**Kick-off memo: hose-fed facade cleaning quadcopter**

A rental firm wants to offer facade washing without lifts or rope crews. It needs a battery quadcopter that carries a pressure hose up a building and washes the wall through a 1.5 m lance. We plan 120 aircraft a year. This is a premium product: reliability comes before price, but money should go only where it earns its keep.

**Water.** The firm's ground pump delivers 15 L/min at 300 bar, with peaks of 350 bar. The hose ends in a 3/8 inch quick socket, and up to 12 kg of it hangs from the aircraft. Crews use their own 1/4 inch quick-plug nozzles.

**At the wall**
- The nozzle works at least 400 mm ahead of the rotors' reach.
- The jet sweeps at least 12° to each side, while the aircraft holds its heading within 3°.
- Water stops within 0.2 s if the aiming fails or the radio link is declared lost.
- The pilot sees the wall live and knows its distance.

**Endurance on one battery.** 45 minutes of hover without the hose, and 20 minutes of washing with all of it.

**Transport.** With the lance off, the aircraft packs into an 850 mm cube. Two people lift it, so take-off mass without the hose stays below 30 kg.

**Hard use.** Renters change weekly and few are gentle. The aircraft must survive:
- a landing at 1.5 m/s;
- a 50 N knock on the nozzle from any side;
- a 10 g stop, fore or aft, with the battery staying in.

It works outdoors in spray, detergent and grit. Crews swap batteries without tools. The depot replaces damaged blades and arms with hand tools.

Layout, materials, processes and suppliers are open.

The designer's answer:

## What the hose and the jet ask for

- **Lift.** I budget 24 kg for the aircraft, but the pieces may add up to 25.7 kg. With 12 kg of hose, each rotor lifts 37.7 × 9.81 / 4 = 92 N. For gusts I size the structure at 250 N per rotor.
- **Recoil.** 15.8 L/min at 300 bar leaves at about 245 m/s: 0.263 kg/s × 245 = 65 N. I use 66 N.
- **Yaw.** At 15° of aim, 66 × sin 15° × 1.34 m = 23 N m. I estimate that the rotors can hold about half of that.
- **Landing.** ½ × 25.7 × 1.5² = 29 J.
- **Battery at 10 g.** 7.5 kg gives 736 N.

## Main choices

| Question | Chosen | Rejected, and why |
|---|---|---|
| Rotor diameter | 940 mm | 700 mm takes about a third more power; washing drops to 14 minutes with a fifth in reserve |
| Packing | arms and blades fold | with folding blades alone, the motors still span 1,150 mm |
| Aiming | nozzle turns on the lance | turning the whole aircraft breaks the 3° heading limit |
| Water path | steel liner in an aluminium boom, 0.62 kg | one stainless tube of the boom's size, 0.96 kg |
| Arm lock | threaded sleeve on a cone | a plain latch bears on a small spot and has no take-up for wear |

The lance hangs under the battery cage, well below the rotors. The nozzle ends about 1,425 mm ahead of centre and the blades reach 987 mm, which leaves about 440 mm. Neighbouring rotor discs clear each other by 93 mm.

## Rotors and battery

Direct drive leaves no gearbox to seal. Each 9620 outrunner turns on two sealed 6001 bearings.

| Axis | Needed | Available |
|---|---|---|
| Rotor, with hose | 4.3 N m (estimate) | 5 rated |
| Rotor, 163 N thrust | 7.6 N m (estimate) | 10 peak |
| Nozzle, sweeping | 1.15–1.35 N m (estimate) | 1.2 rated, 2.2 before its clutch slips |

The pack holds 51.8 V × 41 Ah = 2,124 Wh. At 2,700 W it hovers for 47 minutes to empty. With the hose I estimate 2,700 × (37.7 / 24)^1.5 = 5,320 W, which gives 24 minutes to empty, or 19 with a fifth in reserve.

## Arms that fold and stay tight

The 40 mm inner tube has a 1.2 mm wall. At its outer clamp ring it takes 250 N × 0.58 m = 145 N m, about 120 MPa across the section at the bolt hole and up to three times that at the hole's edge; 7075 yields at about 500.

The fold axis is parallel to the rotor axis, so lift does not try to open it. An M50 × 2 sleeve draws a 5° cone over a tongue. Its 4 mm of spare travel takes up 2 × 4 × tan 5° = 0.7 mm on the diameter. Two rubber washers hold a folded arm.

## Aiming without turning the aircraft

A servo drives the nozzle through a parallel link. A standing jet at full aim would overpower the rotors. With water on, the nozzle therefore either stays within 5° (7.7 N m) or sweeps evenly at 2 Hz. The even sweep's first harmonic is about 18.6 N m. With 5.5 kg m² of yaw inertia, the heading swings 18.6 / (5.5 × 12.6²) = 0.021 rad, or 1.2° each way; the first strokes reach about 2°.

A normally closed valve shares the servo's fuse and plug, so losing either shuts the water. It shuts in 60 ms; a 3° error at the nozzle lasting 20 ms also trips it. The servo's own signal would not show a parted link, so a Hall sensor under the boom reads a magnet in the nozzle's swivel.

The nozzle turns on a hollow pin between two seals, so pressure does not push it along the pin. The 8 × 5.6 mm liner bears 35 × 23.84 / 8.16 = 102 MPa of hoop stress at 350 bar. No pressure reaches the arms.

## Knocks on a long lance

A 50 N knock at the nozzle's end puts 50 × 1.353 = 68 N m into the boom at its front clamp, 180 MPa. The two clamps are only 107 mm apart, so the front one sees 686 N. The floor alone, a strip 38 mm wide and 3 mm thick, would yield. Two saddle beams carry the load outward toward the floor's ears, which hang from the leg clamps. The front beam bears about 310 MPa at its outer screws, so they are 7075.

The hose hangs from its own eye near the centre, not from the water inlet.

## Cage and landing gear

The pack slides in from the rear on ramped rails. A 4 × 52 mm gate closes behind it with a quarter turn. At 10 g it bears 12.5 N m / 139 mm³ = 90 MPa.

Four splayed legs, 20 mm tubes with 1.2 mm walls, should spring back from 40 J.

## Making 120 a year

| Pieces | Material | Process and what it asks |
|---|---|---|
| Arm, boom, leg and skid tubes | 7075-T6 | sawn; cross-holes drilled in jigs |
| Frame plates, cage panels | 6061-T6 | laser-cut flat |
| Clamps, hinges, pods, motor bodies | 6061-T6 | milled or turned; inside corners keep a cutter's radius |
| Boom saddles, propeller hubs | 7075-T6 | milled |
| Lock sleeves | PBT-GF30 | turned, flutes milled |
| Blades | PA6-GF30 | injection moulded; draft and cored roots |
| Canopy and lid | ASA | vacuum formed; walls lean at least 1° |
| Radar bracket | 5052-H32 | laser-cut, bent once |
| Other brackets, rails, guides | PA12 | powder printed |
| Liner, tip and swivel pin | stainless 316 | sawn or turned, then welded |
| Nozzle swivel | brass | milled and reamed, nickel plated |
| Aim link | stainless 304 | laser-cut, reamed |
| Arm collars; lid gasket | EPDM; foam | moulded; laser-cut |

Carbon tubes and plates would save about 1.4 kg. I take aluminium because it is simple to cut and drill at this volume, and a bent tube shows at the rental desk.

Stators, magnet rings, controller boards, battery, valve, servo, sensors, plugs and nozzle are bought.

## Leads across the fold

Each arm carries two power leads and a separate throttle lead. A coil in the inner tube gives 110 mm where the fold draws up to 90. Nylon guides cover the hinge's edges. Foam grips and grommets are slit, so leads come out with their plugs on. The lance has its own 12 V output and a plug under the cage.

## Building and repairing it

The frame, power board and canopy go together first. Complete arms then slide in through the canopy and are clamped from below. Their plugs are reached through the top hatch before the avionics tray goes in. Landing gear, cage, lance, sensors, propellers and battery follow.

With the lid and tray off, an arm leaves as one unit: its plugs are parted, one bolt comes out and two pinch screws are slackened. Its tubes are bonded into the hinge, so the depot swaps arms rather than tubes. Blades come off after the hub's cap and bolts.

## Verdict against the brief

| Target | Result |
|---|---|
| 120 a year, premium | processes suit the volume; not costed, which must be done before release |
| 1.5 m lance | met: 1.50 m from hose inlet to nozzle |
| 12 kg hose | to be tested; 4.3 of 5 N m rated, or 4.3 × 42 / 37.7 = 4.8 with parachute and larger pack |
| 15 L/min, 300 bar, 350 peak | to be tested: the liner holds on paper, at 102 MPa where 316 yields at about 205, and the valve is rated for the pump's 15 L/min; the 1.2 mm orifice would pass 15.8 at 300 bar, so it runs at 300 × (15 / 15.8)² = 270 bar |
| Hose and nozzle couplings | met: 3/8 inch quick plug for the hose, 1/4 inch quick socket for the nozzle |
| 400 mm ahead of rotors | met: about 440 |
| 12° sweep, 3° heading | 15° met; heading within about 2° calculated, or 6° if the nozzle sticks in mid-sweep, which is past the limit, so the buyer must say whether 3° also applies in a fault; to be tested |
| Water off in 0.2 s | 3 / 120 + 0.02 + 0.06 = about 0.1 s for a nozzle that sticks in mid-sweep or stays behind when its link parts; once the radio link is declared lost, the valve's 0.06 s leaves the flight controller 0.14 s to react; both to be tested |
| View and distance | camera and radar fitted; to be tested in spray |
| 45 min hover | missed: 47 to empty at 24 kg, 38 with a fifth in reserve, both without the parachute. At the full 30 kg hover takes 2,700 × (30 / 24)^1.5 = 3,770 W, and the 2,600 Wh pack that washing needs gives 33 with reserve. For 45 the pack would be 5 kg heavier than now, and 25.7 + 5 passes 30 kg; question to the buyer: will 33 do? |
| 20 min washing | missed: 19 with reserve without the parachute; with it, 30 kg and the hose take 2,700 × (42 / 24)^1.5 = 6,250 W, which leaves 16. The pack must grow to 6,250 / 3 / 0.8 = 2,600 Wh, about 1.7 kg more, and its cage with it; to be tested |
| 850 mm cube | about 730 × 730 × 750 with blades turned inward, without the parachute; whether that fits in too must still be checked |
| Under 30 kg | 24 budgeted, 25.7 at worst, 27.4 with the larger pack; parachute, larger cage and larger blade eyes and hubs must together add less than 30 − 27.4 = 2.6 kg, still to be checked |
| 1.5 m/s landing | 29 J, or ½ × 30 × 1.5² = 34 at the full 30 kg, against an estimated 40; to be tested |
| 50 N knock | tubes and saddles hold on paper, at 180 and 310 MPa against 7075's 500 or so; a sideways knock would put 50 N × 87 mm = 4.4 N m on a servo whose gears bear 3.5, so its clutch slips at 2.2 N m, above the 1.35 that the sweep needs; whole path to be tested |
| 10 g battery stop | rearward: gate at 90 MPa, or 90 × 9.2 / 7.5 = 110 with the larger pack, where 6061 yields at about 240; gate's hinge and lock, and slotted front panel, to be tested |
| Spray, detergent, grit | sealed bearings, coated boards, sealed plugs on motors, lance and battery, since spray would reach the contacts of an open battery plug; to be tested |
| Tool-free battery, hand-tool repair | met: quarter-turn gate and thumb-latched plug; blades and arms are held by socket screws |

**What stays open**
- The aircraft will exceed 25 kg, which matters where rules change at that mass. The buyer must say where it will fly, so that the approval it needs can be worked out.
- The sweep may take 1.35 N m from a servo rated at 1.2; its temperature needs watching. Unless the measured torque stays below 1.2, a stronger servo must go in.
- The flight controller keeps a standing jet within 5°. In case it fails to, a separate timer on the power board shuts the valve when the nozzle's sensor, beyond 5°, covers less than 2° in 0.1 s. The water then stops in 0.1 + 0.06 = 0.16 s. Even where it turns back, the sweep covers 120 × 0.05 = 6° in that time. This is to be tested.
- At 250 N per rotor, I estimate 90 MPa in the blade's eye against 105 to break. This needs a test first. It misses the margin usual for propellers: the eye and its hub must grow until that is at most 105 / 2 = 52 MPa, and by how much has to be worked out.
- Losing one rotor means losing the aircraft. Crews therefore close off the ground below it at every height. It also needs a parachute for 30 + 12 = 42 kg, with its own trigger that also stops the rotors; the parachute's mass and the flight times have to be worked out.

The model that follows does not have the parachute, the larger blade eyes and hubs, or the larger pack and its cage. Parachute and blade eyes hold up its release; pack and cage must be in before the first rental.

design.py (build123d, millimetres) builds the pieces and their assembly, and ends with product, the parts list, where each made piece names the folder of its shop programs. Its other words: bodies: what moves as one, the first standing still; joins: how the copies of a body hold; joints: a tree, each at 0 in the pose drawn; stops: copies that meet at the end of a range; loops: pins that close a linkage; cables: drawn only; order: each copy with the way it comes from, and how far; show: about six seconds of the product at work; yearly: how many are made in a year; spec: the ratings, loads, sizes and flows of such a product; drives: what moves each axis; tools: tool points with their payload; balances: it walks, flies, swims or balances. Part 1 of 5:

FILE: design.py
"""Hose-fed facade cleaning quadcopter: four folding arms, direct-drive rotors, a battery cage and a 1.5 m lance."""
from math import acos, atan2, cos, degrees, hypot, radians, sin, tan
from typing import NamedTuple

from build123d import *


EDGE_BREAK = 0.2  # chamfer on what is too large or too limp to tumble: the frame's plates, the cage's floor, sides and roof, and the skids' ends

# ---- centre frame and canopy
PLATE_T, LOWER_Z, DECK_GAP = 2, 576, 58
UPPER_Z = LOWER_Z + PLATE_T + DECK_GAP
FRAME_MID = UPPER_Z - DECK_GAP / 2
BODY_X, BODY_Y, BODY_DIAGONAL, BODY_CORNER, SKIN = 158, 175, 168, 14, 2  # half sizes of the canopy's octagon
CANOPY_Z, DECK_Z, LID_Z, GASKET_T, GASKET_ARC = 575, 682, 684, 3, 30  # the lid's rim sinks 1 into soft sponge at its screws, and 0.65 midway
DRAFT = 1  # the walls lean in, to leave the forming tool
ROOF_ROWS = [(-176, 84, 97, 671), (-110, 100, 108, 668), (-85, 100, 110, 667), (-35, 100, 120, 672), (176, 100, 112, 671)]  # y, deck's edge, crease x and z
EAVES = (160, 647)
LID_ROWS = [(-173, 62, 58, 685, 688), (-150, 84, 79, 687, 692), (-112, 99, 95, 689, 697), (-50, 97, 91, 691, 702), (20, 87, 79, 692, 703),
            (110, 66, 55, 693, 699), (173, 52, 40, 691, 692)]  # y, half width at foot and crease, z of crease and crown
HATCH = [(55, -137), (82, -108), (68, 20), (40, 137)]  # right half of the opening under the lid
COAMING_H, COAMING_TOP, COAMING_RUN = 5, 3, 4  # an upstand round the hatch turns away what passes the gasket
RIM_GAP, POST_SHIM = 1.4, 1.5  # room for a formed wall up to 3.4 thick; the posts' washers are picked to suit it
POST, POST_SCREW_Z, NOSE_POST_X, SIDE_POST_Y = 10, 611, 40.5, 45
STUB_Y, STUB_Z, LID_SCREW_X, RIVET_NUT_HEAD = 158, 692, {-1: 17, 1: 22}, 0.9  # the rear screws stand wider, so the lid fits one way only
LID_SEAT_T = 2.1  # the sheet thins least at the antennas' seats
JACK_IN, JACK_TAIL = 6, 11  # each stub screws onto an SMA jack that stands in the canopy's deck, so no lead goes to the lid
ROD_Y, ROD_Z = -20, 589
PUCK_LEAD = (-19, 648)  # beside the arm and above the floor, where the puck's lead enters the canopy
ROOT_RADII, ROOT_T, ROOT_SIDES, ROOT_WEB, ROOT_SCREW_Y = (86, 154), 10, (-26, 28), 2, (-21, 24)  # a clamp with two rings holds each arm
BOARD_FLATS, BOARD_T, BOARD_POST, BOARD_POST_H = 116, 2.4, 50, 8  # power board
BOARD_Z = LOWER_Z + PLATE_T + BOARD_POST_H
FEED_R, FEED_Y, BATTERY_PAD, THROTTLE_PLUG = 40, 5.5, (-39, 9), (12, 42)  # places on the power board
FEED_HOLE, FEED_DROP, BATTERY_HOLE, FEED_PLUG, FEED_BASE, FEED_NOSE = 5, 1.5, 6.5, (10, 21, 16), 6, 9  # an XT90 pair for each arm
BOARD_PLUGS = {"flight": (39, 0), "throttles": (31, -2), "radar": (19, -15), "servo": (17, 11), "12 V feed": (-10, 29),
               "12 V rail": (6, 29), "5 V feed": (-10, -29), "camera": (1, -29), "radio": (11, -29)}
HAND_HOLE = 128  # in the upper plate: every plug of the board is in sight and in reach while the tray is out
DAMPER, DAMPER_H, TRAY_T, CONVERTER_Y, AVIONICS_Y = (18, 72), 12, 2, 112, 112
TRAY_Z = UPPER_Z + PLATE_T + DAMPER_H
GROMMETS, GROMMET_HOLE = [(0, -146), (102, 0)], 12  # the plugs of the camera and lance leads pass the bare holes, and slit grommets follow
PLUG_X, PLUG_SCREW_Y, PLUG_SIZE, PLUG_SEAT, SOCKET_LENGTH, PLUG_LENGTH, PLUG_NOSE, PLUG_POLE = -121, 22, (14, 30), 6, 22, 38, 12, 7  # a sealed pair

# ---- arms; x runs out along the tube
ARM_ANGLES, DIHEDRAL, TUBE_D, TUBE_WALL, OUTER_WALL, SLIP = (45, 135, 225, 315), 2, 40, 1.2, 1, 0.1
ARM_NAMES = ("rear right", "rear left", "front left", "front right")
ARM_Z = FRAME_MID - sum(ROOT_RADII) / 2 * tan(radians(DIHEDRAL))
TUBE_START, HINGE_X, MOTOR_X, MAST_X = 78, 355, 734, 222
# the fold, measured from its pin
PIN_Y, PIN_D, PIN_L, BUSH_D, BUSH_L, FOLD = -29, 6, 50, 8, 10, 140
DRAG_WASHER, DRAG_SEAT = (16, 9, 2), (18, 1.6)  # two rubber washers, squeezed 15%, hold a folded arm with 2 N m
SOCKET_X, SOCKET_D, INNER_END, SOCKET_SCREWS, SOCKET_GROOVES = -67, 48, -13, (-52, -22), (-62, -44, -32)
FORK_X, WEB_X, FORK_GAP, KNUCKLE_R, EAR_R = -25, -19, 34, 10, 11
COLLAR_X, SPLIT_X, SEAT_X, TONGUE_X, TONGUE_Y, SPIGOT_D, HINGE_BORE = 3, 11, 26, 35, 6, 52, 36
OUTER_START, KNUCKLE_END, LOCK_THREAD, LOCK_PITCH, LOCK_TURNS, LOCK_SPAN, LOCK_SEAL_X = 38, 80, 50, 2, 7, (41, 51), 74  # M50 x 2
CONE_D, TAKE_UP, KNUCKLE_SCREWS = 50.4, 4, (57, 67)  # the sleeve seats on a 5 degree cone, and covers the screws that clock the outer tube
GUIDE_L, GUIDE_LIP = 12, 3.5  # nylon guides keep the leads off the edges of the split
SLEEVE_D, SLEEVE_END, FLUTES, FLUTE_D, FLUTE_DEPTH = 62, 91, 30, 12, 0.5
# the pod, measured from where the motor's axis meets the tube's
POD_START, POD_END, OUTER_END, POD_D, POD_FLATS, POD_LUG, POD_LUG_Z, POD_SLIT = -46, 48, 32, 47, 46, 18, -34, 2
POD_WINDOWS, POD_PINS, POD_CLAMPS, POD_CLAMP_Z, LAMP_SCREW_X, DRAIN_X = (-24, -1, 23), (-38, 11), (-27, -6, 15), -28.5, 41, 40
FLANGE_T, BASE_SCREW = 4, (21, 28)
BASE_Z, BASE_D, BASE_RIM_Z, BASE_FLOOR, BASE_BOSS_Z = 25, 113, 40.5, 2.5, 34
STATOR_Z, STATOR_D, STATOR_L, STATOR_BORE, STATOR_FLAT, SLOTS, POLES, POST_TOP = 42, 96, 20, 34, 16, 36, 42, 66  # 9620 motor
BEARING_D, SHAFT_D, BEARING_W, BEARING_Z = 28, 12, 8, (29, 55)  # 6001-2RS
PRELOAD_L, PRELOAD_FREE = 1.2, 2.6  # a wave spring of 90 N takes up the bearings' widths and their play
BELL_D, BELL_Z, BELL_ROOF, BELL_TOP, RING_D, VENT_Z, VENT_H, VENT_PAIRS = 110, 41.5, 70, 77, 106, 66, 3.5, 8
CONTROLLER_Z, PHASE_Z, PHASE_Y, PHASE_PLUG, PHASE_SPAN, TERMINAL_X = 31.5, 31, (-8, 0, 8), (24, 7), (-65, -48), -35  # the motor plugs into its controller
PHASE_EAR = (-47, 16)  # the motor's plug is screwed to the base by two ears
ARM_PLUG_D, ARM_PLUG_Z, ARM_PLUG_HOLE = 20, (2, 30), 24  # the arm's harness plugs into the controller from below, and stands 12 out of the saddle for the fingers
PLUG_FLAT, LATCH, LATCH_W, BARB, BARB_Z = 6, (8, 9.1), 6, 0.6, 25.5  # its key, and the thumb latch that lies along it
PLUG_GRIP = 0.1  # a plug's seal and sprung contacts are this much tight in its socket
LEAD_BUSH_D, LEAD_BUSH_L, LEAD_THROAT = 6, 3, 3.2  # a lead is laid into its hole through a throat, and a slit bush keeps it there
GRIP_D, GRIP_T, GRIP_SLIT, GRIP_X, GRIP_SIGNAL = 39.2, 12, 1, (112, 440), (12, 6)  # foam grips for the leads
HUB_W, HUB_T, HUB_GAP, HUB_CAP_T, HUB_BLOCK, HUB_SCREW, HUB_SPIGOT, PIVOT_Y = 32, 10, 11.8, 12.5, 23, (8.5, 14), 20, 40
ROOT_H, BLADE_BUSH, BLADE_WASHER_T, ROTOR_ANGLES = 10.5, 16.2, 0.5, (-2, -1, 2, -1)
BLADE_SPRING_D, BLADE_SPRING_SEAT, BLADE_SPRING_L, BLADE_SPRING_FREE = 25, 2.5, 2.8, 6.3  # 70 N on each blade's washers
BLADE_BOLT_NM = 20  # tightening torque, with thread locker: 10 kN, which the ends of the bush pass on at 90 MPa
BLADE_SEAT = ROOT_H / 2 + BLADE_WASHER_T
BLADE_Z = BELL_TOP + HUB_T + BLADE_SEAT
BLADE_ROWS = [(8, 26, 0.5, 0, 9.4), (17, 31, 0.5, 2, 9.4), (35, 41, 0.42, 13, 8), (55, 54, 0.34, 20, 6.2), (85, 63, 0.31, 22, 5),
              (130, 64, 0.32, 22, 4.8), (200, 55, 0.3, 17.5, 4.5), (265, 47, 0.3, 14, 4), (325, 41, 0.3, 12, 3.5), (385, 34, 0.3, 10, 3), (415, 28, 0.28, 9.5, 2.5),
              (430, 14, 0.2, 9, 2)]  # span from the pivot, chord, share of it ahead of the pivot, pitch angle, thickness
BLADE_SKIN, ROOT_SLOT_W, ROOT_SLOTS = 3, 2, [(-9, 10, 66), (-3, 10.5, 86), (2, 10.5, 86), (7, 10, 66)]  # x, start and end of slots that core the thick root from below
EYE_GROOVE_R, EYE_GROOVE_W, EYE_GROOVE_ARC, EYE_GROOVE_DEPTH = 12.3, 1.6, 250, 4.5  # cores the eye from above; the washer covers it and bears on both sides
CASE_START, CASE_W, CASE_Z, CASE_ROOF, CASE_TOP, FIN_TOP, HUMP_TOP, HUMP_W = -174, 46, 23, 35.5, 38, 41, 50, 38
HUMP, FIN_PITCH, FIN_GAP, FIN_GAPS, CASE_SCREWS, CASE_SCREW_Y, SADDLE_Z, LEAD_X = (-174, -165, -127, -114), 3.6, 2, 10, (-156, -72), 19.5, 14, -110
STRAP_X, STRAP_W, STRAP_T, STRAP_SCREW_Y, STRAP_GAP, STRAP_FOOT, CASE_NOTCH = -167, 8, 2, 25.5, 0.5, 2.5, (-58, 24, 37)
FOOT_X, FOOT_L, FOOT_T, FOOT_EARS, FOOT_EAR_Y, FOOT_SCREW = -6, 64, 8, (-24, 0, 24), 13, (11, 5)
LAMP_BOARD_X, LAMP_BOARD_D = 45, 35
RADAR_X, RADAR_Y, RADAR_W, RADAR_DROP, RADAR_SCREW_Y, RADAR_SCREW_Z, BRACKET_T = 30, 27, 60, 103, 19, (-13, -97), 2
MAST_CLAMP_H, MAST_CLAMP_Y, MAST_H = 26, 28.5, 16

# ---- landing gear; z runs up the leg
SKID_X, SKID_Z, SKID_L, FOAM_D, FOAM_L, LEG_Y, SPLAY, LEG_D, SKID_BORE = 319, 20, 500, 40, 150, 67, 22, 20, 18
LEG_BORE = 17.6  # the four legs spring back from 40 J, a landing at 1.8 m/s
LEG_TOP = (LOWER_Z - SKID_Z) / cos(radians(SPLAY))
LEG_SEAT, LEG_FOOT, FITTING_D, FITTING_FLATS, LUG_W, LUG_X, LUG_END, SLIT = 7, 12.5, 26.5, 26, 12, 16.5, 20, 1.5
SOCKET_L, SOCKET_BASE, SOCKET_PIN, SOCKET_CLAMPS, SOCKET_SCREW = 44, 16, -30, (-38, -25), (13, 12)
LEG_CLAMP_Z, LEG_CLAMP_SPAN, LEG_CLAMP_SCREWS, TEE_H, TEE_SCREWS = 422.5, (-10, 15), (-4, 9), 46, (27, 39)
LEG_CLAMP_S = (LEG_CLAMP_Z - SKID_Z) / cos(radians(SPLAY))
LEG_CLAMP_X, LEG_TOP_X = (SKID_X - s * sin(radians(SPLAY)) for s in (LEG_CLAMP_S, LEG_TOP))

# ---- battery cage
FLOOR_Z, FLOOR_T, FRONT_T, WALL_T, SIDE_T, CAGE_X, CAGE_Y, CAGE_H, EAR_X = 405, 3, 2, 1.5, 1, 96, 145, 124.5, 139
CAGE_Z = FLOOR_Z + FLOOR_T
CAGE_POST = (CAGE_X - POST / 2, CAGE_Y - POST / 2)
END_SCREWS, SIDE_SCREWS, ANGLE_SCREW_X, ANGLE_LEG = (19, 65, 107), (28, 74, 116), 20, 12
SLOT_L, SLOT_W, SLOT_ANGLE, SLOT_STEP, SLOT_ROW = 35, 9.5, -32, (25.4, 1.8), (8.9, -24)
PAD_T, END_PAD_X, BATTERY = 6, (64, 70), (170, 282, 117)  # rear and front pads, near the posts; the pack squeezes them by a quarter once the plates have given
RUNNER_H, RAIL_X, RAIL_H, RAIL_RAMP, RAIL_SCREW_Y, POST_BEVEL = 6, BATTERY[0] / 2 + 0.5, 22, 20, 110, 2  # rails lead the pack in past the posts
GATE_Z, GATE_H, GATE_T, GATE_SWING, GATE_SCREW_X, LEAF_T, LEAF_Z, WING = 42, 52, 4, 110, -80, 1.5, (22, 80), (22, 7, 8)
REAR_Y = CAGE_Y + GATE_T
GATE_PIN = (-99.5, REAR_Y + 2.5)
OUTLET_X, OUTLET_Z, HANDLE, HANDLE_Z = -64, 83, (92, 32, 12), 95  # where the leads leave the pack, and its handle
TETHER_X, TETHER_SCREW_Y = -31, 9

# ---- lance
BOOM_Z, BOOM_D, BOOM_BORE, BOOM_L, BOOM_END = 386, 20, 17, 688, -1325
BOOM_CLAMPS, BOOM_CLAMP_X, BOOM_CLAMP_W, BOOM_COLLARS, JOINER_L, JOINER_SCREW = (-LEG_Y, 40), 14.5, 14, (-380, -985), 48, (17, 16)
BEAM_END, BEAM_SCREW_X, BEAM_DEPTHS = 97, 90, (13, 5)  # each saddle spans the cage as a beam
LINER_D, LINER_BORE, LINER_END, LINER_L, LINER_SPACERS = 8, 5.6, -1317, 1380, (40, -420, -860)
AIM_Y, AIM, TIP_NOSE, TIP_D, NOZZLE_Z, BANJO, BANJO_W, BANJO_NOSE, SWIVEL_D, SWIVEL_SEALS = -1340, 15, 52, 23, 362, 20, 22, 26, 12, (-6, 6)
GLAND_DEPTH, GLAND_W, CAP_T, CAP_W, SEAL_CORD = 2.5, 2.2, 1, 2, 1.78  # ISO 7425-2 glands in the banjo, each for a PTFE rotary seal on an O-ring
GALLERY_D, GALLERY_W, GALLERY_RAMP = 11, 4.5, 20  # the seals pass the pin's clip groove and port untouched, and ramps lead them onto its journal
WATER_WAY, PIN_COLLAR, CLIP = 4.2, 15.5, (9, 18.5, 1.1)  # DIN 6799 9
HORN, LINK_L, LINK_Z, LINK_T, LINK_PIN_D = (10.5, 8.5), 120, 343, 2.5, 4
SERVO_Y, SERVO_EARS, SERVO_SCREW_X, SERVO_EAR_Z = AIM_Y + LINK_L, (-14, 34), 5, 355.5  # standard 48 x 10 servo mount under the boom
HANGER_T, HANGER_FOOT, HANGER_RIB = 7.6, 30, (5, 12, 24)  # a ribbed foot spreads each hanger's bond along the boom: its top, toe and heel lie this far under the axis
SERVO_PLUG_Y, SERVO_PLUG_W, SERVO_PLUG_L = -26, 8, 16  # the lance unplugs under the cage
SEAL_RING_T, COUPLER_STUD = 1.5, 12
MAGNET, MAGNET_Y, SENSOR, SENSOR_Y, SENSOR_HOLDER_L = (6, 3), 10, (8, 24), 18, 16  # the sensor lies behind the banjo, beyond the reach of its horn
INLET_Y, INLET_STEM, INLET_BODY, INLET_STEM_D, HOLDER_T = LINER_END + LINER_L - 11, 24, 22, 18, 4  # the hose's valve, its inlet and their holder
VALVE_DROP, VALVE_SEAT, VALVE_LIFT, PLUNGER, COIL_D, COIL_Y, INLET_STUD, INLET_L = 18.5, 18, 6, (8, 26), 30, (37, 72), 11, 27.5

# ---- camera
HOUSING_ROOF, CAMERA_LEAD = 2, 21
CAMERA_Y, CAMERA_Z, HOUSING_Z, DOME_D, DOME_Z, CAMERA_ROD, CAMERA_SCREW = -190, 529, (540, 553), 62, 503, (-192, 566.5), (22, -160)
HOUSING_W, DOME_SCREW_Z = DOME_D + 7, 544

X, Y, Z = Vector(1, 0, 0), Vector(0, 1, 0), Vector(0, 0, 1)
BOTH = (1, -1)
ON_BASE = (Align.CENTER, Align.CENTER, Align.MIN)
PITCH = {2: 0.4, 3: 0.5, 4: 0.7, 5: 0.8, 6: 1, 8: 1.25, 10: 1.5, 14: 1.5}  # M14 is the fine thread of the coupler's stud, ISO 9974


class Bore(NamedTuple):
    """A drilled hole: its mouth, its way in, and how deep it is tapped."""
    at: tuple
    along: Vector
    d: float
    depth: float
    thread: float = 0


def four(x, y):
    return [(i * x, j * y) for i in BOTH for j in BOTH]


def polar(r, angle, side=0):
    a = radians(angle)
    return r * cos(a) - side * sin(a), r * sin(a) + side * cos(a)


def rod(at, along, d, length, mode=Mode.ADD):
    with Locations(Plane(at, z_dir=along)):
        Cylinder(d / 2, length, align=ON_BASE, mode=mode)


def block(xs, ys, zs, mode=Mode.ADD):
    with Locations((sum(xs) / 2, sum(ys) / 2, sum(zs) / 2)):
        Box(*(abs(b - a) for a, b in (xs, ys, zs)), mode=mode)


def drill(bores):
    for b in bores:
        rod(b.at, b.along, b.d, b.thread or b.depth, Mode.SUBTRACT)
        if 0 < b.thread < b.depth:
            rod(b.at, b.along, b.d - PITCH[b.d], b.depth, Mode.SUBTRACT)


def lead_in(*mouths, cone=90):
    """Chamfers the mouths of bores, as wide as each one says."""
    for b in mouths:
        with Locations(Plane(b.at, z_dir=b.along)):
            Cone(b.d / 2 + b.depth, b.d / 2 - 0.5, (b.depth + 0.5) / tan(radians(cone / 2)), align=ON_BASE, mode=Mode.SUBTRACT)


def pierce(points, d):
    with Locations(*points):
        Circle(d / 2, mode=Mode.SUBTRACT)


def hollows(sketch):
    """The inside corners of a sketch, which keep the cutter's radius."""
    face = sketch.faces()[0]
    return [v for v in face.vertices() if sum(face.is_inside(Vector(v) + Vector(polar(0.05, 7 + 15 * k))) for k in range(24)) > 13]


def outline(points, plane=Plane.XY, corner=0):
    if sum(a[0] * b[1] - b[0] * a[1] for a, b in zip(points, [*points[1:], points[0]])) < 0:
        points = points[::-1]
    with BuildSketch(plane) as shape:
        Polygon(*points, align=None)
        if corner:
            fillet(shape.vertices(), corner)
    return shape.sketch


def mirrored(half):
    return [*half, *[(-x, y) for x, y in reversed(half)]]


def half_section(outside, inside=(), axis="Z"):
    """The face that makes a turned piece, from rows of (diameter, place along the axis)."""
    inside = inside or [(0, outside[0][1]), (0, outside[-1][1])]
    rows = [*outside, *reversed(inside)]
    return outline([(d / 2, z) for d, z in rows], Plane.XZ) if axis == "Z" else outline([(x, d / 2) for d, x in rows])


def ring_rows(d, bore, length, edge=0.3):
    return ([(d - 2 * edge, 0), (d, edge), (d, length - edge), (d - 2 * edge, length)],
            [(bore + 2 * edge, 0), (bore, edge), (bore, length - edge), (bore + 2 * edge, length)])


def hex_socket(z, flats, depth):
    with BuildSketch(Plane.XY.offset(z)) as key:
        RegularPolygon(flats / 2, 6, major_radius=False)
    return extrude(key.sketch, -depth, mode=Mode.SUBTRACT)


def octagon(inset):
    x, y, cut = BODY_X - inset, BODY_Y - inset, (BODY_DIAGONAL - inset) * 2 ** 0.5
    return mirrored([(cut - y, -y), (x, x - cut), (x, cut - x), (cut - y, y)])


# ================================================================ centre frame
def lean(z):
    """How far the canopy's wall has come in at this height."""
    return (z - CANOPY_Z) * tan(radians(DRAFT))


POST_INSET = SKIN + 0.7 + POST_SHIM + POST / 2
POSTS = [*four(NOSE_POST_X, BODY_Y - POST_INSET), *four(BODY_X - POST_INSET, SIDE_POST_Y)]
WEB_SCREWS, PINCH_SCREWS = ([polar(r, a, y) for a in ARM_ANGLES for r in ROOT_RADII] for y in ROOT_SCREW_Y)
ROOT_SCREWS, ROOT_BOLTS = WEB_SCREWS + PINCH_SCREWS, [polar(ROOT_RADII[1], a) for a in ARM_ANGLES]
LEG_SCREWS = [(x + u, y + v) for x, y in four(LEG_TOP_X, LEG_Y) for u, v in four(*SOCKET_SCREW)]
BOARD_POSTS = [polar(BOARD_POST, 90 * k) for k in range(4)]
THROTTLE_PLUGS = [(i * THROTTLE_PLUG[0], j * THROTTLE_PLUG[1]) for i, j in ((1, 1), (-1, 1), (-1, -1), (1, -1))]
PLUG_SCREWS = [(PLUG_X, s * PLUG_SCREW_Y) for s in BOTH]
CAMERA_SCREWS = [(s * CAMERA_SCREW[0], CAMERA_SCREW[1]) for s in BOTH]
CLINCH_HOLE = {3: 4.2}


def make_lower_plate():
    with BuildPart() as plate:
        with BuildSketch():
            add(outline(octagon(SKIN + RIM_GAP), corner=BODY_CORNER - SKIN))  # the gap to the canopy is the drain
            pierce(ROOT_SCREWS + LEG_SCREWS, 4.5)
            pierce(ROOT_BOLTS, 5.5)
            pierce(POSTS + BOARD_POSTS + PLUG_SCREWS, 3.4)
            pierce(CAMERA_SCREWS, CLINCH_HOLE[3])
            pierce(GROMMETS, GROMMET_HOLE)
            with Locations((PLUG_X + 2, 0)):
                RectangleRounded(18, 28, 5, mode=Mode.SUBTRACT)  # battery leads
        extrude(amount=PLATE_T)
    return plate.part


def make_upper_plate():
    with BuildPart() as plate:
        with BuildSketch():
            add(outline(octagon(SKIN + RIM_GAP + 1.2), corner=BODY_CORNER - SKIN))
            pierce(ROOT_SCREWS, 4.5)
            pierce(POSTS + four(*DAMPER), 3.4)
            RectangleRounded(HAND_HOLE, HAND_HOLE, 30, mode=Mode.SUBTRACT)
            with Locations(*[(s * 108, 0) for s in BOTH]):
                RectangleRounded(44, 60, 12, mode=Mode.SUBTRACT)
            with Locations(*four(48, 112)):
                RectangleRounded(26, 56, 10, mode=Mode.SUBTRACT)
            with Locations(*four(112, 54)):
                RectangleRounded(48, 30, 10, mode=Mode.SUBTRACT)
            with Locations(*[(0, s * 142) for s in BOTH]):
                RectangleRounded(60, 34, 10, mode=Mode.SUBTRACT)
            with Locations(*[(s * BODY_X, ROD_Y) for s in BOTH]):
                RectangleRounded(26, 18, 4, mode=Mode.SUBTRACT)  # the rod antennas' nuts pass as the canopy goes on
        extrude(amount=PLATE_T)
    return plate.part


ROOT_RINGS = [r - sum(ROOT_RADII) / 2 for r in ROOT_RADII]
ROOT_L = ROOT_RADII[1] - ROOT_RADII[0] + ROOT_T
ROOT_TAPS = [*[Bore((x, y, DECK_GAP / 2), -Z, 4, 11, 8) for x in ROOT_RINGS for y in ROOT_SCREW_Y], *[Bore((x, ROOT_SCREW_Y[0], -DECK_GAP / 2), Z, 4, 11, 8) for x in ROOT_RINGS]]
ROOT_PINCH_BORES = [b for x in ROOT_RINGS for b in (Bore((x, ROOT_SCREW_Y[1], -DECK_GAP / 2), Z, 4.5, DECK_GAP / 2), Bore((x, ROOT_SCREW_Y[1], 0), Z, 4, 14, 11))]
ROOT_BOLT_BORE = Bore((ROOT_RINGS[1], 0, -DECK_GAP / 2), Z, 5, 12, 12)
ROOT_MOUTH = Bore((ROOT_L / 2 + 0.8, 0, 0), -X, TUBE_D + SLIP, 1.8)


def make_root_clamp():  # two slit rings grip the tube, a short bolt in its wall clocks it, and the web takes the shear between the plates
    with BuildPart() as clamp:
        block((-ROOT_L / 2, ROOT_L / 2), ROOT_SIDES, (-DECK_GAP / 2, DECK_GAP / 2))
        block((ROOT_T - ROOT_L / 2, ROOT_L / 2 - ROOT_T), (ROOT_SIDES[0] + ROOT_WEB, ROOT_SIDES[1]), (-DECK_GAP, DECK_GAP), Mode.SUBTRACT)
        with Locations(Rot(0, -DIHEDRAL, 0)):
            rod((-ROOT_L, 0, 0), X, TUBE_D + SLIP, 2 * ROOT_L, Mode.SUBTRACT)
            lead_in(ROOT_MOUTH)
        block((-ROOT_L, ROOT_L), (0, ROOT_SIDES[1]), (-SLIT / 2, SLIT / 2), Mode.SUBTRACT)
        drill([*ROOT_TAPS, *ROOT_PINCH_BORES, ROOT_BOLT_BORE])
    return clamp.part


def end_taps(length):
    return [Bore((0, 0, 0), Z, 3, 10, 7.5), Bore((0, 0, length), -Z, 3, 10, 7.5)]


FRAME_POST_BORES = [*end_taps(DECK_GAP), Bore((POST / 2, 0, POST_SCREW_Z - LOWER_Z - PLATE_T), -X, 3, POST, POST)]


def make_frame_post():
    with BuildPart() as post:
        Box(POST, POST, DECK_GAP, align=ON_BASE)
        drill(FRAME_POST_BORES)
    return post.part


def make_avionics_tray():
    with BuildPart() as tray:
        with BuildSketch():
            RectangleRounded(2 * DAMPER[0] + 14, 2 * DAMPER[1] + 14, 7)
            pierce(four(*DAMPER), 3.4)
            with Locations(*[(0, s * DAMPER[1]) for s in BOTH]):
                SlotOverall(60, 14, rotation=90, mode=Mode.SUBTRACT)  # ways for the leads
        extrude(amount=TRAY_T)
    return tray.part


def make_power_board():
    with BuildPart() as board:
        with BuildSketch():
            RegularPolygon(BOARD_FLATS / 2, 8, major_radius=False, rotation=22.5)
            pierce(BOARD_POSTS, 3.2)
            pierce([polar(FEED_R, a, s * FEED_Y) for a in ARM_ANGLES for s in BOTH], FEED_HOLE)
            pierce([(BATTERY_PAD[0], s * BATTERY_PAD[1]) for s in BOTH], BATTERY_HOLE)
        extrude(amount=BOARD_T)
    return board.part


PLUG_AXIS = Rot(0, SPLAY, 0)


def make_plug_holder():
    with BuildPart() as holder:
        with BuildSketch(Plane(PLUG_AXIS).offset(-18)):
            RectangleRounded(PLUG_SIZE[0] + 5, PLUG_SIZE[1] + 5, 4)
        extrude(amount=26)
        block((-10, 10), (-PLUG_SCREW_Y - 5, PLUG_SCREW_Y + 5), (-10, 0))
        split(bisect_by=Plane.XY, keep=Keep.BOTTOM)
        with BuildSketch(Plane(PLUG_AXIS).offset(-PLUG_SEAT)):
            RectangleRounded(PLUG_SIZE[0] + 0.3, PLUG_SIZE[1] + 0.3, 3)
        extrude(amount=-20, mode=Mode.SUBTRACT)
        with BuildSketch(Plane(PLUG_AXIS).offset(-PLUG_SEAT)):
            RectangleRounded(PLUG_SIZE[0] - 3, PLUG_SIZE[1] - 4, 3)
        extrude(amount=14, mode=Mode.SUBTRACT)
        drill([Bore((0, s * PLUG_SCREW_Y, 0), -Z, 2.3, 10) for s in BOTH])
    return holder.part


# ================================================================ canopy
def roof(inset):
    """The faceted top of the canopy, as a solid that reaches below its rim."""
    rows = [[(EAVES[0] + 5, CANOPY_Z - 5), (EAVES[0] + 5, EAVES[1] - 3 - 1.2 * inset), (x - 0.4 * inset, z - inset), (deck - 0.4 * inset, DECK_Z - inset)]
            for _, deck, x, z in ROOF_ROWS]
    return loft([outline(mirrored(half), Plane.XZ.offset(-row[0])) for half, row in zip(rows, ROOF_ROWS)], ruled=True, mode=Mode.PRIVATE)


def arm_frame(k):
    return Rot(0, 0, ARM_ANGLES[k]) * Pos(0, 0, ARM_Z) * Rot(0, -DIHEDRAL, 0)


def wall_hole(angle, distance, side, z, d):
    """A hole square to the wall that faces this way."""
    inward = -Vector(*polar(cos(radians(DRAFT)), angle), sin(radians(DRAFT)))
    return Bore((*polar(distance - lean(z), angle, side), z), inward, d, SKIN + 1)


STUBS = [(0, s * STUB_Y) for s in BOTH]
LID_SCREWS = [(s * x, end * STUB_Y) for end, x in LID_SCREW_X.items() for s in BOTH]
CANOPY_SCREWS = [wall_hole(angle, distance, s * side, POST_SCREW_Z, 3.4)._replace(along=-Vector(polar(1, angle)))
                 for angle, distance, side in ((90, BODY_Y, NOSE_POST_X), (270, BODY_Y, NOSE_POST_X), (0, BODY_X, SIDE_POST_Y), (180, BODY_X, SIDE_POST_Y)) for s in BOTH]
PUCK_GROMMET = wall_hole(225, BODY_DIAGONAL, *PUCK_LEAD, GROMMET_HOLE)
ROD_HOLES = [wall_hole(angle, BODY_X, s * ROD_Y, ROD_Z, 6.5) for s, angle in zip(BOTH, (0, 180))]
COLLAR_Z = ARM_Z + BODY_DIAGONAL * tan(radians(DIHEDRAL))
ARM_HOLES = [wall_hole(angle, BODY_DIAGONAL, 0, COLLAR_Z, TUBE_D + 2) for angle in ARM_ANGLES]
DECK_HOLES = [*[Bore((x, y, DECK_Z), -Z, 5.1, SKIN + 1) for x, y in LID_SCREWS], *[Bore((x, y, DECK_Z), -Z, 6.5, SKIN + 1) for x, y in STUBS]]


def hatch(grow=0):
    with BuildSketch() as opening:
        add(outline(mirrored(HATCH), corner=15))
        if grow:
            offset(amount=grow)
    return opening.sketch


def canopy_form(inset=0):
    coaming = Pos(0, 0, DECK_Z - inset) * hatch(COAMING_TOP + COAMING_RUN - inset / 2)
    with BuildPart() as form:
        extrude(outline(octagon(inset), Plane.XY.offset(CANOPY_Z), BODY_CORNER - inset), DECK_Z - CANOPY_Z + 5, taper=DRAFT)
        add(roof(inset), mode=Mode.INTERSECT)
        extrude(coaming, COAMING_H, dir=Z, taper=degrees(atan2(COAMING_RUN, COAMING_H)))
    return form.part


def make_canopy():
    outside, room = canopy_form(), canopy_form(SKIN)
    with BuildPart() as canopy:
        add(outside)
        add(room, mode=Mode.SUBTRACT)
        extrude(Pos(0, 0, DECK_Z) * hatch(), COAMING_H + 1, dir=Z, mode=Mode.SUBTRACT)
        drill([b._replace(at=Vector(b.at) - b.along, depth=b.depth + 1) for b in (*CANOPY_SCREWS, PUCK_GROMMET, *ROD_HOLES, *ARM_HOLES, *DECK_HOLES)])
    return canopy.part


def lid_section(y, foot, crease, edge, crown, inset):
    foot, crease, edge, crown, low = foot - 0.55 * inset, crease - 0.5 * inset, edge - inset, crown - inset, LID_Z - 1 - inset
    with BuildSketch(Plane.XZ.offset(-y)) as shape:
        with BuildLine():
            Polyline((-crease, edge), (-foot, low), (foot, low), (crease, edge))
            ThreePointArc((crease, edge), (0, crown), (-crease, edge))
        make_face()
    return shape.sketch


LID_HOLES = [*[Bore((x, y, STUB_Z), -Z, 3.4, SKIN + 1) for x, y in LID_SCREWS], *[Bore((x, y, STUB_Z), -Z, 8, SKIN + 1) for x, y in STUBS]]


def lid_form(inset=0):
    """The raised spine, with a level seat for each antenna."""
    sections, seat = [lid_section(*row, inset) for row in LID_ROWS], Plane.XY.offset(STUB_Z - LID_SEAT_T * inset / SKIN)
    with BuildPart() as form:
        loft(sections)
        with BuildSketch(seat):
            for end, x in LID_SCREW_X.items():
                with Locations((0, end * STUB_Y)):
                    SlotOverall(2 * x + 12 - 0.5 * inset, 28 - 0.5 * inset)
        extrude(amount=-6, taper=-60)
        with BuildSketch(seat):
            for end, x in LID_SCREW_X.items():
                with Locations((0, end * STUB_Y)):
                    SlotOverall(2 * x + 12.5 + 0.5 * inset, 28.5 + 0.5 * inset)
        extrude(amount=8, taper=-60, mode=Mode.SUBTRACT)
        with BuildSketch(Plane.XY.offset(LID_Z)):
            Rectangle(2 * BODY_X, 2 * (LID_ROWS[-1][0] - inset))
        extrude(amount=25, taper=3, mode=Mode.INTERSECT)
    return form.part


def make_canopy_lid():
    outside, room = lid_form(), lid_form(SKIN)
    with BuildPart() as lid:
        add(outside)
        add(room, mode=Mode.SUBTRACT)
        drill(LID_HOLES)
    return lid.part


def make_lid_gasket():  # its outline is the lid's own, so the whole width of the rim bears on it
    opening, rim = hatch(COAMING_TOP + COAMING_RUN + 0.5), Pos(0, 0, -LID_Z) * lid_form().faces().sort_by(Axis.Z)[0]
    with BuildPart() as gasket:
        with BuildSketch():
            with BuildLine():
                for edge in rim.edges():
                    arcs = round(edge.length / GASKET_ARC)
                    if abs((edge @ 0).Y - (edge @ 1).Y) < 1:
                        Line(edge @ 0, edge @ 1)
                    else:
                        for k in range(arcs):
                            ThreePointArc(*[edge @ ((k + t) / arcs) for t in (0, 0.5, 1)])
            make_face()
            add(opening, mode=Mode.SUBTRACT)
            pierce(LID_SCREWS, 8)
            pierce(STUBS, 13)
        extrude(amount=GASKET_T)
    return gasket.part


def make_arm_collar():
    """A rounded square frame on the canopy's wall, with a boot that flows onto the tube."""
    wall = Plane.YZ.rotated((0, DIHEDRAL - DRAFT, 0))
    with BuildPart() as collar:
        with BuildSketch(wall):
            RectangleRounded(57, 49, 11)
        extrude(amount=6)
        fillet(collar.faces().sort_by(Axis.X)[-1].edges(), 3.5)
        for x, wide, high, corner in ((4, 46, 43, 9), (18, 44, 42.6, 14), (41, 42, 42, 20.9)):
            with BuildSketch(Plane.YZ.offset(x)):
                RectangleRounded(wide, high, corner)
        loft()
        rod((-3, 0, 0), X, TUBE_D, 50, Mode.SUBTRACT)
    return collar.part


# ================================================================ arms and their folds
def across_tube(x, along, d, tube=TUBE_D):
    return Bore(tuple(X * x - along * tube / 2), along, d, tube)


INNER_TUBE_L, OUTER_TUBE_L = HINGE_X + INNER_END - TUBE_START, MOTOR_X + OUTER_END - HINGE_X - OUTER_START
BOLT_WAY = Vector(sin(radians(DIHEDRAL)), 0, cos(radians(DIHEDRAL)))
INNER_TUBE_BORES = [across_tube(ROOT_RADII[1] / BOLT_WAY.Z - TUBE_START, BOLT_WAY, 5.1, TUBE_D + 1)._replace(depth=4),
                    *[across_tube(HINGE_X + x - TUBE_START, -Z, 3.2) for x in SOCKET_SCREWS]]
OUTER_TUBE_BORES = [*[across_tube(OUTER_TUBE_L - OUTER_END + x, Y, 3.2) for x in POD_PINS], *[across_tube(x - OUTER_START, -Z, 4.1) for x in KNUCKLE_SCREWS],
                    Bore((OUTER_TUBE_L - OUTER_END + LEAD_X, 0, TUBE_D / 2), -Z, ARM_PLUG_HOLE, 8)]


def tube(d, bore, length, bores=()):
    with BuildPart() as piece:
        with BuildSketch(Plane.YZ):
            Circle(d / 2)
            Circle(bore / 2, mode=Mode.SUBTRACT)
        extrude(amount=length)
        drill(bores)
    return piece.part


def make_inner_tube():
    return tube(TUBE_D, TUBE_D - 2 * TUBE_WALL, INNER_TUBE_L, INNER_TUBE_BORES)


def make_outer_tube():
    return tube(TUBE_D, TUBE_D - 2 * OUTER_WALL, OUTER_TUBE_L, OUTER_TUBE_BORES)


def make_cable_clamp():  # clips onto the plugged harness on each side of the fold; the tube squeezes its slits shut, and it comes out with the leads
    with BuildPart() as bung:
        with BuildSketch():
            Circle(GRIP_D / 2)
            for (x, y), d, side in (((FEED_Y, 0), 5, Align.MAX), (GRIP_SIGNAL, 3, Align.MIN)):
                with Locations((x, y), (-x, y)):
                    Circle(d / 2, mode=Mode.SUBTRACT)
                    Rectangle(GRIP_SLIT, GRIP_D, align=(Align.CENTER, side), mode=Mode.SUBTRACT)
        extrude(amount=GRIP_T)
    return bung.part


def make_lead_guide():  # its round lip lies at the split
    outside = HINGE_BORE / 2 - SLIP
    with BuildPart() as guide:
        with BuildSketch(Plane.XZ):
            with Locations((outside - GUIDE_LIP / 2, GUIDE_LIP / 2)):
                Circle(GUIDE_LIP / 2 - 0.05)
            add(outline([(outside, 0.8), (outside, GUIDE_L), (outside - 1.2, GUIDE_L), (outside - GUIDE_LIP + 0.3, GUIDE_LIP / 2), (outside - 1, 0.8)]))
        revolve(axis=Axis.Z)
    return guide.part


LUG_END_X = SEAT_X - TAKE_UP
CONE_ROWS = [(SPIGOT_D, SEAT_X), (CONE_D, TONGUE_X)]
SPOT_Z, SPOT_D, GROOVE_W, GROOVE_D = SOCKET_D / 2 - 0.5, 7, 1.5, SOCKET_D - 1.4
SEAM, SEAM_END = GROOVE_D / 2 * cos(radians(45)), FORK_X - 4  # four seams run along the socket, across its rings
POCKET_X, POCKET_Y = -KNUCKLE_R - 0.5, PIN_Y + KNUCKLE_R + 0.5
# folded, the knuckle's flank meets the edge of the web
WEB_Y = PIN_Y - KNUCKLE_R * cos(radians(FOLD)) - (WEB_X + KNUCKLE_R * sin(radians(FOLD))) * tan(radians(FOLD))
HINGE_SOCKET_BORES = [Bore((x, 0, s * SPOT_Z), -s * Z, 3, 5, 5) for x in SOCKET_SCREWS for s in BOTH]
HINGE_PIN_BORE = Bore((0, PIN_Y, SOCKET_D / 2), -Z, PIN_D, SOCKET_D)
HINGE_MOUTHS = [Bore((SOCKET_X, 0, 0), X, TUBE_D + SLIP, 0.8), HINGE_PIN_BORE._replace(depth=0.4)]


def make_hinge_socket():
    """The fixed half of the fold: tube socket, fork, and the tongue that the sleeve's cone wedges onto the knuckle."""
    half, tip = SOCKET_D / 2, PIN_Y - EAR_R
    with BuildPart() as socket:
        rod((SOCKET_X, 0, 0), X, SOCKET_D, COLLAR_X - SOCKET_X)
        revolve(half_section([(SPIGOT_D, COLLAR_X), *CONE_ROWS], axis="X"), Axis.X)
        with BuildSketch(Plane.YZ.offset(COLLAR_X)) as lug:
            Circle(SPIGOT_D / 2)
            with Locations((16, 0)):
                RectangleRounded(32, 36, 1.5)
            fillet(hollows(lug.sketch_local), 3.5)
        extrude(amount=LUG_END_X - COLLAR_X)
        with BuildSketch():
            with Locations((0, PIN_Y)):
                Circle(EAR_R)
            add(outline([(FORK_X, 0), (FORK_X, WEB_Y + WEB_X - FORK_X), (WEB_X + WEB_Y - tip, tip), (0, tip), (0, PIN_Y), (SPLIT_X, PIN_Y), (SPLIT_X, 0)]))
        extrude(amount=half, both=True)
        block((SPLIT_X, 50), (-50, TONGUE_Y), (-30, 30), Mode.SUBTRACT)
        block((POCKET_X, 50), (-50, POCKET_Y), (-FORK_GAP / 2, FORK_GAP / 2), Mode.SUBTRACT)
        block((WEB_X, 50), (-50, -half), (-FORK_GAP / 2, FORK_GAP / 2), Mode.SUBTRACT)
        for x, y in ((POCKET_X, POCKET_Y), (WEB_X, -half)):
            for s in BOTH:
                rod((x + 1.4, y, s * (FORK_GAP / 2 - 1.4)), -Y, 4.2, 25, Mode.SUBTRACT)  # corner reliefs
        rod((SOCKET_X, 0, 0), X, HINGE_BORE, 110, Mode.SUBTRACT)
        rod((SOCKET_X, 0, 0), X, TUBE_D + SLIP, INNER_END - SOCKET_X, Mode.SUBTRACT)
        for x in SOCKET_GROOVES:
            revolve(half_section([(60, x), (60, x + GROOVE_W)], [(GROOVE_D, x), (GROOVE_D, x + GROOVE_W)], "X"), Axis.X, mode=Mode.SUBTRACT)
        for i, j in four(1, 1):
            block((SOCKET_X, SEAM_END), (i * SEAM, i * half), (j * SEAM, j * half), Mode.SUBTRACT)
        drill([Bore(b.at, -b.along, SPOT_D, 2) for b in HINGE_SOCKET_BORES])
        drill([*HINGE_SOCKET_BORES, HINGE_PIN_BORE])
        lead_in(*HINGE_MOUTHS)
    return socket.part


KNUCKLE_H, KNUCKLE_BLANK, KNUCKLE_D, RELIEF_D = FORK_GAP - 0.2, 86, 46.4, 47
KNUCKLE_OUTSIDE = [(SPIGOT_D, SPLIT_X), *CONE_ROWS, (RELIEF_D, TONGUE_X), (RELIEF_D, LOCK_SPAN[0] - 1.5), (LOCK_THREAD, LOCK_SPAN[0]), (LOCK_THREAD, LOCK_SPAN[1] - 1.5),
                   (KNUCKLE_D, LOCK_SPAN[1] + 0.3), (KNUCKLE_D, KNUCKLE_END - 1), (45, KNUCKLE_END)]
KNUCKLE_INSIDE = [(HINGE_BORE, SPLIT_X), (HINGE_BORE, OUTER_START), (TUBE_D + SLIP, OUTER_START), (TUBE_D + SLIP, KNUCKLE_END - 0.5), (41.1, KNUCKLE_END)]
LOCK_GROOVE = (44.2, LOCK_SEAL_X - 1, LOCK_SEAL_X + 1)  # O-ring 44 x 1.5
BUSH_BORE = Bore((0, PIN_Y, KNUCKLE_H / 2), -Z, BUSH_D, KNUCKLE_H)
DRAG_SEATS = [Bore((0, PIN_Y, s * KNUCKLE_H / 2), -s * Z, *DRAG_SEAT) for s in BOTH]
KNUCKLE_BORES = [Bore((x, 0, s * KNUCKLE_D / 2), -s * Z, 4, 4, 4) for x in KNUCKLE_SCREWS for s in BOTH]


def groove(d, start, end, axis="Z"):
    revolve(half_section([(d + 9, start), (d + 9, end)], [(d, start), (d, end)], axis), Axis.Z if axis == "Z" else Axis.X, mode=Mode.SUBTRACT)


def make_hinge_knuckle():
    """The swinging half of the fold, threaded for the sleeve."""
    with BuildPart() as knuckle:
        revolve(half_section(KNUCKLE_OUTSIDE, KNUCKLE_INSIDE, "X"), Axis.X)
        groove(*LOCK_GROOVE, "X")
        with BuildSketch(Plane.YZ.offset(SPLIT_X)) as arm:
            Circle(SPIGOT_D / 2)
            with Locations(((PIN_Y - KNUCKLE_R) / 2, 0)):
                Rectangle(KNUCKLE_R - PIN_Y, KNUCKLE_H)
            fillet(hollows(arm.sketch_local), 3.5)
            Circle(HINGE_BORE / 2, mode=Mode.SUBTRACT)
        extrude(amount=LUG_END_X - SPLIT_X)
        with BuildSketch():
            with Locations((0, PIN_Y)):
                Circle(KNUCKLE_R)
                Rectangle(SPLIT_X, 2 * KNUCKLE_R, align=(Align.MIN, Align.CENTER))
        extrude(amount=KNUCKLE_H / 2, both=True)
        block((0, TONGUE_X + 0.2), (TONGUE_Y, 50), (-30, 30), Mode.SUBTRACT)
        drill([BUSH_BORE, *DRAG_SEATS, *KNUCKLE_BORES])
    return knuckle.part


SLEEVE_THREAD, SLEEVE_FLOOR = (LOCK_SPAN[0] + 0.5, LOCK_SPAN[1] + TAKE_UP), KNUCKLE_END + TAKE_UP + 0.5
SLEEVE_OUTSIDE = [(SLEEVE_D - 1.5, SEAT_X), (SLEEVE_D, SEAT_X + 0.75), (SLEEVE_D, 83), (57, 89), (50, SLEEVE_END)]
SLEEVE_CONE = [(SPIGOT_D - (SPIGOT_D - CONE_D) * (x - SEAT_X) / (TONGUE_X - SEAT_X), x) for x in (SEAT_X + 0.9, TONGUE_X + 1.8)]
SLEEVE_INSIDE = [(SPIGOT_D + 1.6, SEAT_X), *SLEEVE_CONE, (SLEEVE_CONE[1][0], SLEEVE_THREAD[0] - 1), (LOCK_THREAD, SLEEVE_THREAD[0]), (LOCK_THREAD, SLEEVE_THREAD[1]),
                 (47.9, SLEEVE_THREAD[1]), (47.9, SLEEVE_THREAD[1] + 5), (46.6, SLEEVE_THREAD[1] + 7), (46.6, SLEEVE_FLOOR), (41, SLEEVE_FLOOR), (41, SLEEVE_END)]


def make_lock_sleeve():
    """Hand tight, its cone presses the tongue on with 400 N, and so shuts the fold with 8 N m. It can run on two more turns before it meets the lugs,
    which takes up 0.7 on the diameter: 0.15 for machining, 0.05 each for water and heat in filled PBT, and the rest for creep and wear."""
    with BuildPart() as sleeve:
        revolve(half_section(SLEEVE_OUTSIDE, SLEEVE_INSIDE, "X"), Axis.X)
        with BuildSketch(Plane.YZ.offset(SEAT_X + 5)):
            with PolarLocations((SLEEVE_D + FLUTE_D) / 2 - FLUTE_DEPTH, FLUTES):
                Circle(FLUTE_D / 2)
        extrude(amount=SLEEVE_END, mode=Mode.SUBTRACT)
    return sleeve.part


def turned(outside, inside=()):
    with BuildPart() as piece:
        revolve(half_section(outside, inside), Axis.Z)
    return piece.part

HINGE_BUSH_ROWS = ring_rows(BUSH_D + 0.03, PIN_D + 0.02, BUSH_L, 0.2)


def make_hinge_bush():
    return turned(*HINGE_BUSH_ROWS)


# ================================================================ motor pod
POD_BORES = [*[Bore((x, s * POD_FLATS / 2, 0), -s * Y, 3, 5, 5) for x in (*POD_PINS, LAMP_SCREW_X) for s in BOTH],
             *[Bore((x, -POD_LUG / 2, POD_CLAMP_Z), Y, 4.5, POD_LUG / 2) for x in POD_CLAMPS],
             *[Bore((x, POD_LUG / 2, POD_CLAMP_Z), -Y, 4, POD_LUG / 2, POD_LUG / 2) for x in POD_CLAMPS],
             *[Bore((FOOT_X + s * FOOT_SCREW[0], FOOT_SCREW[1], POD_LUG_Z), Z, 3, 9.5, 7) for s in BOTH],
             *[Bore((x, y, BASE_Z), -Z, 4.5, FLANGE_T) for x, y in four(*BASE_SCREW)],
             Bore((DRAIN_X, 0, -POD_D / 2), Z, LEAD_BUSH_D, 7)]
LAMP_BORE, POD_LUG_L, FLANGE = 38, 31, (26, 34)
POD_MOUTHS = [Bore((POD_START, 0, 0), X, TUBE_D + SLIP, 0.8), Bore((POD_END, 0, 0), -X, LAMP_BORE, 0.5)]


def make_pod_housing():
    with BuildPart() as pod:
        with BuildSketch(Plane.YZ.offset(POD_START)) as barrel:
            Circle(POD_D / 2)
            Rectangle(POD_FLATS, POD_D, mode=Mode.INTERSECT)
        extrude(amount=POD_END - POD_START)
        with BuildSketch(Plane.YZ) as flange:
            add(barrel.sketch_local)
            with Locations((0, BASE_Z - FLANGE_T / 2)):
                Rectangle(2 * FLANGE[1], FLANGE_T)
            fillet(hollows(flange.sketch_local), 5.1)
        extrude(amount=FLANGE[0], both=True)
        with BuildSketch(Plane.YZ.offset(FOOT_X)) as lug:
            add(barrel.sketch_local)
            Rectangle(POD_LUG, -POD_LUG_Z, align=(Align.CENTER, Align.MAX))
            fillet(hollows(lug.sketch_local), 5.1)
        extrude(amount=POD_LUG_L, both=True)
        for s in BOTH:
            extrude(outline([(FOOT_X + s * x, POD_LUG_Z + z) for x, z in ((POD_LUG_L, 6), (POD_LUG_L, 0), (POD_LUG_L - 4, 0))], Plane.XZ), POD_LUG, both=True, mode=Mode.SUBTRACT)
        rod((0, 0, BASE_Z), Z, BEARING_D - 0.06, BEARING_Z[0] - PRELOAD_L - BASE_Z)  # centres the motor and seats the bearings' spring
        rod((0, 0, BASE_Z), Z, 24, 5, Mode.SUBTRACT)
        rod((POD_START, 0, 0), X, LAMP_BORE, POD_END - POD_START, Mode.SUBTRACT)
        rod((POD_START, 0, 0), X, TUBE_D + SLIP, OUTER_END - POD_START, Mode.SUBTRACT)
        with BuildSketch(Plane.XZ):
            with Locations(*[(x, 0) for x in POD_WINDOWS]):
                SlotOverall(24, 10, rotation=90)
        extrude(amount=POD_D, both=True, mode=Mode.SUBTRACT)
        block((POD_START, POD_END), (-POD_SLIT / 2, POD_SLIT / 2), (POD_LUG_Z, 0), Mode.SUBTRACT)
        block((DRAIN_X, POD_END), (-LEAD_THROAT / 2, LEAD_THROAT / 2), (POD_LUG_Z, 0), Mode.SUBTRACT)  # the radar's lead is laid in here before the lamp goes on
        drill(POD_BORES)
        lead_in(*POD_MOUTHS)
    return pod.part


BASE_OUTSIDE = [(BASE_D - 2, BASE_Z), (BASE_D, BASE_Z + 1), (BASE_D, BASE_RIM_Z - 1.5), (BASE_D - 3, BASE_RIM_Z), (STATOR_BORE + 4, BASE_RIM_Z),
                (STATOR_BORE + 4, STATOR_Z), (STATOR_BORE - 0.04, STATOR_Z), (STATOR_BORE - 0.04, POST_TOP - 1), (STATOR_BORE - 2, POST_TOP)]
BASE_INSIDE = [(BEARING_D + 1, BASE_Z), (BEARING_D, BASE_Z + 0.5), (BEARING_D, BEARING_Z[1] + BEARING_W), (24, BEARING_Z[1] + BEARING_W), (24, POST_TOP)]
BASE_BORES = [Bore((x, y, BASE_BOSS_Z), -Z, 4, BASE_BOSS_Z - BASE_Z, BASE_BOSS_Z - BASE_Z) for x, y in four(*BASE_SCREW)]
PHASE_NOTCH, PHASE_EARS = PHASE_PLUG[0] / 2 + 0.5, [(PHASE_EAR[0], s * PHASE_EAR[1]) for s in BOTH]
PHASE_BORES = [Bore((x, y, BASE_Z + BASE_FLOOR), -Z, 3.2, BASE_FLOOR) for x, y in PHASE_EARS]


def make_motor_base():
    with BuildPart() as base:
        revolve(half_section(BASE_OUTSIDE, BASE_INSIDE), Axis.Z)
        with BuildSketch(Plane.XY.offset(BASE_Z + BASE_FLOOR)):
            Circle(BASE_D / 2 - 2.5)
            Circle(STATOR_BORE / 2 + 2, mode=Mode.SUBTRACT)
        extrude(amount=BASE_RIM_Z - BASE_Z, mode=Mode.SUBTRACT)
        for x, y in four(*BASE_SCREW):
            rod((x, y, BASE_Z), Z, 9, BASE_BOSS_Z - BASE_Z)
        with BuildSketch(Plane.XY.offset(BASE_Z)):  # cooling and drain windows
            with PolarLocations(46, 8, -126, 288):
                SlotOverall(21, 9, rotation=90)
            with Locations(*[(s * 32, 0) for s in BOTH]):
                SlotOverall(26, 11, rotation=90)
        extrude(amount=BASE_FLOOR, mode=Mode.SUBTRACT)
        block((-15, 15), (STATOR_FLAT, 25), (STATOR_Z, POST_TOP), Mode.SUBTRACT)  # keys the stator
        block((-BASE_D, -45), (-PHASE_NOTCH, PHASE_NOTCH), (BASE_Z + BASE_FLOOR, BASE_RIM_Z), Mode.SUBTRACT)  # the stator's plug drops in here
        drill(BASE_BORES + PHASE_BORES)
    return base.part


BELL_OUTSIDE = [(BELL_D - 1, BELL_Z), (BELL_D, BELL_Z + 0.5), (BELL_D, 71), (BELL_D - 2, 72), (52, BELL_TOP)]
BELL_INSIDE = [(RING_D + 1, BELL_Z), (RING_D, BELL_Z + 0.5), (RING_D, 63), (RING_D - 1.5, 63), (RING_D - 1.5, BELL_ROOF), (SHAFT_D + 0.02, BELL_ROOF), (SHAFT_D + 0.02, BELL_TOP)]
BELL_POCKET, BELL_POCKET_DEPTH = (42, 80), 2.5  # lightens the roof
BELL_BORES = [Bore((x, y, BELL_TOP), -Z, 4, BELL_TOP - BELL_ROOF, BELL_TOP - BELL_ROOF) for x, y in four(*HUB_SCREW)]
VENT_CUTTER, VENT_PATH, VENT_ARCS = 16, 59, ((-13.5, -7), (7, 13.5))


def make_motor_bell():
    with BuildPart() as bell:
        revolve(half_section(BELL_OUTSIDE, BELL_INSIDE), Axis.Z)
        with BuildSketch(Plane.XY.offset(BELL_ROOF)):
            Circle(BELL_POCKET[1] / 2)
            Circle(BELL_POCKET[0] / 2, mode=Mode.SUBTRACT)
        extrude(amount=BELL_POCKET_DEPTH, mode=Mode.SUBTRACT)
        for start, end in VENT_ARCS:
            with BuildSketch(Plane.XY.offset(VENT_Z)):
                with PolarLocations(0, VENT_PAIRS):
                    SlotArc(Edge.make_circle(VENT_PATH, start_angle=start, end_angle=end), VENT_CUTTER)
            extrude(amount=VENT_H, mode=Mode.SUBTRACT)
        drill(BELL_BORES)
    return bell.part


SHAFT_START = BEARING_Z[0] + 0.5
SHAFT_ROWS = [(SHAFT_D - 1, SHAFT_START), (SHAFT_D, SHAFT_START + 0.5), (SHAFT_D, BELL_TOP), (HUB_SPIGOT - 0.04, BELL_TOP), (HUB_SPIGOT - 0.04, BELL_TOP + 2), (HUB_SPIGOT - 1, BELL_TOP + 2.5)]
SHAFT_BORE = Bore((0, 0, SHAFT_START), Z, 5, 15, 12)


def make_motor_shaft():  # its head centres the propeller hub
    with BuildPart() as shaft:
        revolve(half_section(SHAFT_ROWS), Axis.Z)
        drill([SHAFT_BORE])
    return shaft.part


SPACER_L = BEARING_Z[1] - BEARING_Z[0] - BEARING_W
INNER_SPACER_ROWS = ring_rows(16, SHAFT_D + SLIP, SPACER_L)
BELL_SPACER_ROWS = ring_rows(16, SHAFT_D + SLIP, BELL_ROOF - BEARING_Z[1] - BEARING_W)
SHAFT_WASHER_ROWS = ([(16.4, 0), (17, 0.3), (17, 3.5)], [(11.4, 0), (5.5, 2.95), (5.5, 3.5)])  # seat for an ISO 10642 M5 head


def make_inner_spacer():
    return turned(*INNER_SPACER_ROWS)


def make_bell_spacer():
    return turned(*BELL_SPACER_ROWS)


def make_shaft_washer():
    return turned(*SHAFT_WASHER_ROWS)


HUB_BORES = [*[Bore((x, y, HUB_T), -Z, 4.5, HUB_T) for x, y in four(*HUB_SCREW)],
             *[Bore((0, s * PIVOT_Y, HUB_T), -Z, 10, HUB_T, HUB_T) for s in BOTH]]
HUB_MOUTH = Bore((0, 0, 0), Z, HUB_SPIGOT + 0.02, 0.5)
HUB_CAP_BORES = [Bore((0, s * PIVOT_Y, BLADE_SPRING_SEAT), Z, 10.1, HUB_CAP_T - BLADE_SPRING_SEAT) for s in BOTH]


def make_propeller_hub():
    with BuildPart() as hub:
        with BuildSketch():
            SlotCenterToCenter(2 * PIVOT_Y, HUB_W, rotation=90)
        extrude(amount=HUB_T)
        block((-HUB_W / 2, HUB_W / 2), (-HUB_BLOCK, HUB_BLOCK), (HUB_T, HUB_T + HUB_GAP))
        with BuildSketch(Plane.XY.offset(HUB_T)):
            RectangleRounded(HUB_W - 4, 2 * HUB_BLOCK - 8, 4.2)  # the screws' heads lie in here
        extrude(amount=HUB_GAP, mode=Mode.SUBTRACT)
        drill([HUB_MOUTH._replace(depth=HUB_T)])
        lead_in(HUB_MOUTH)
        drill(HUB_BORES)
    return hub.part
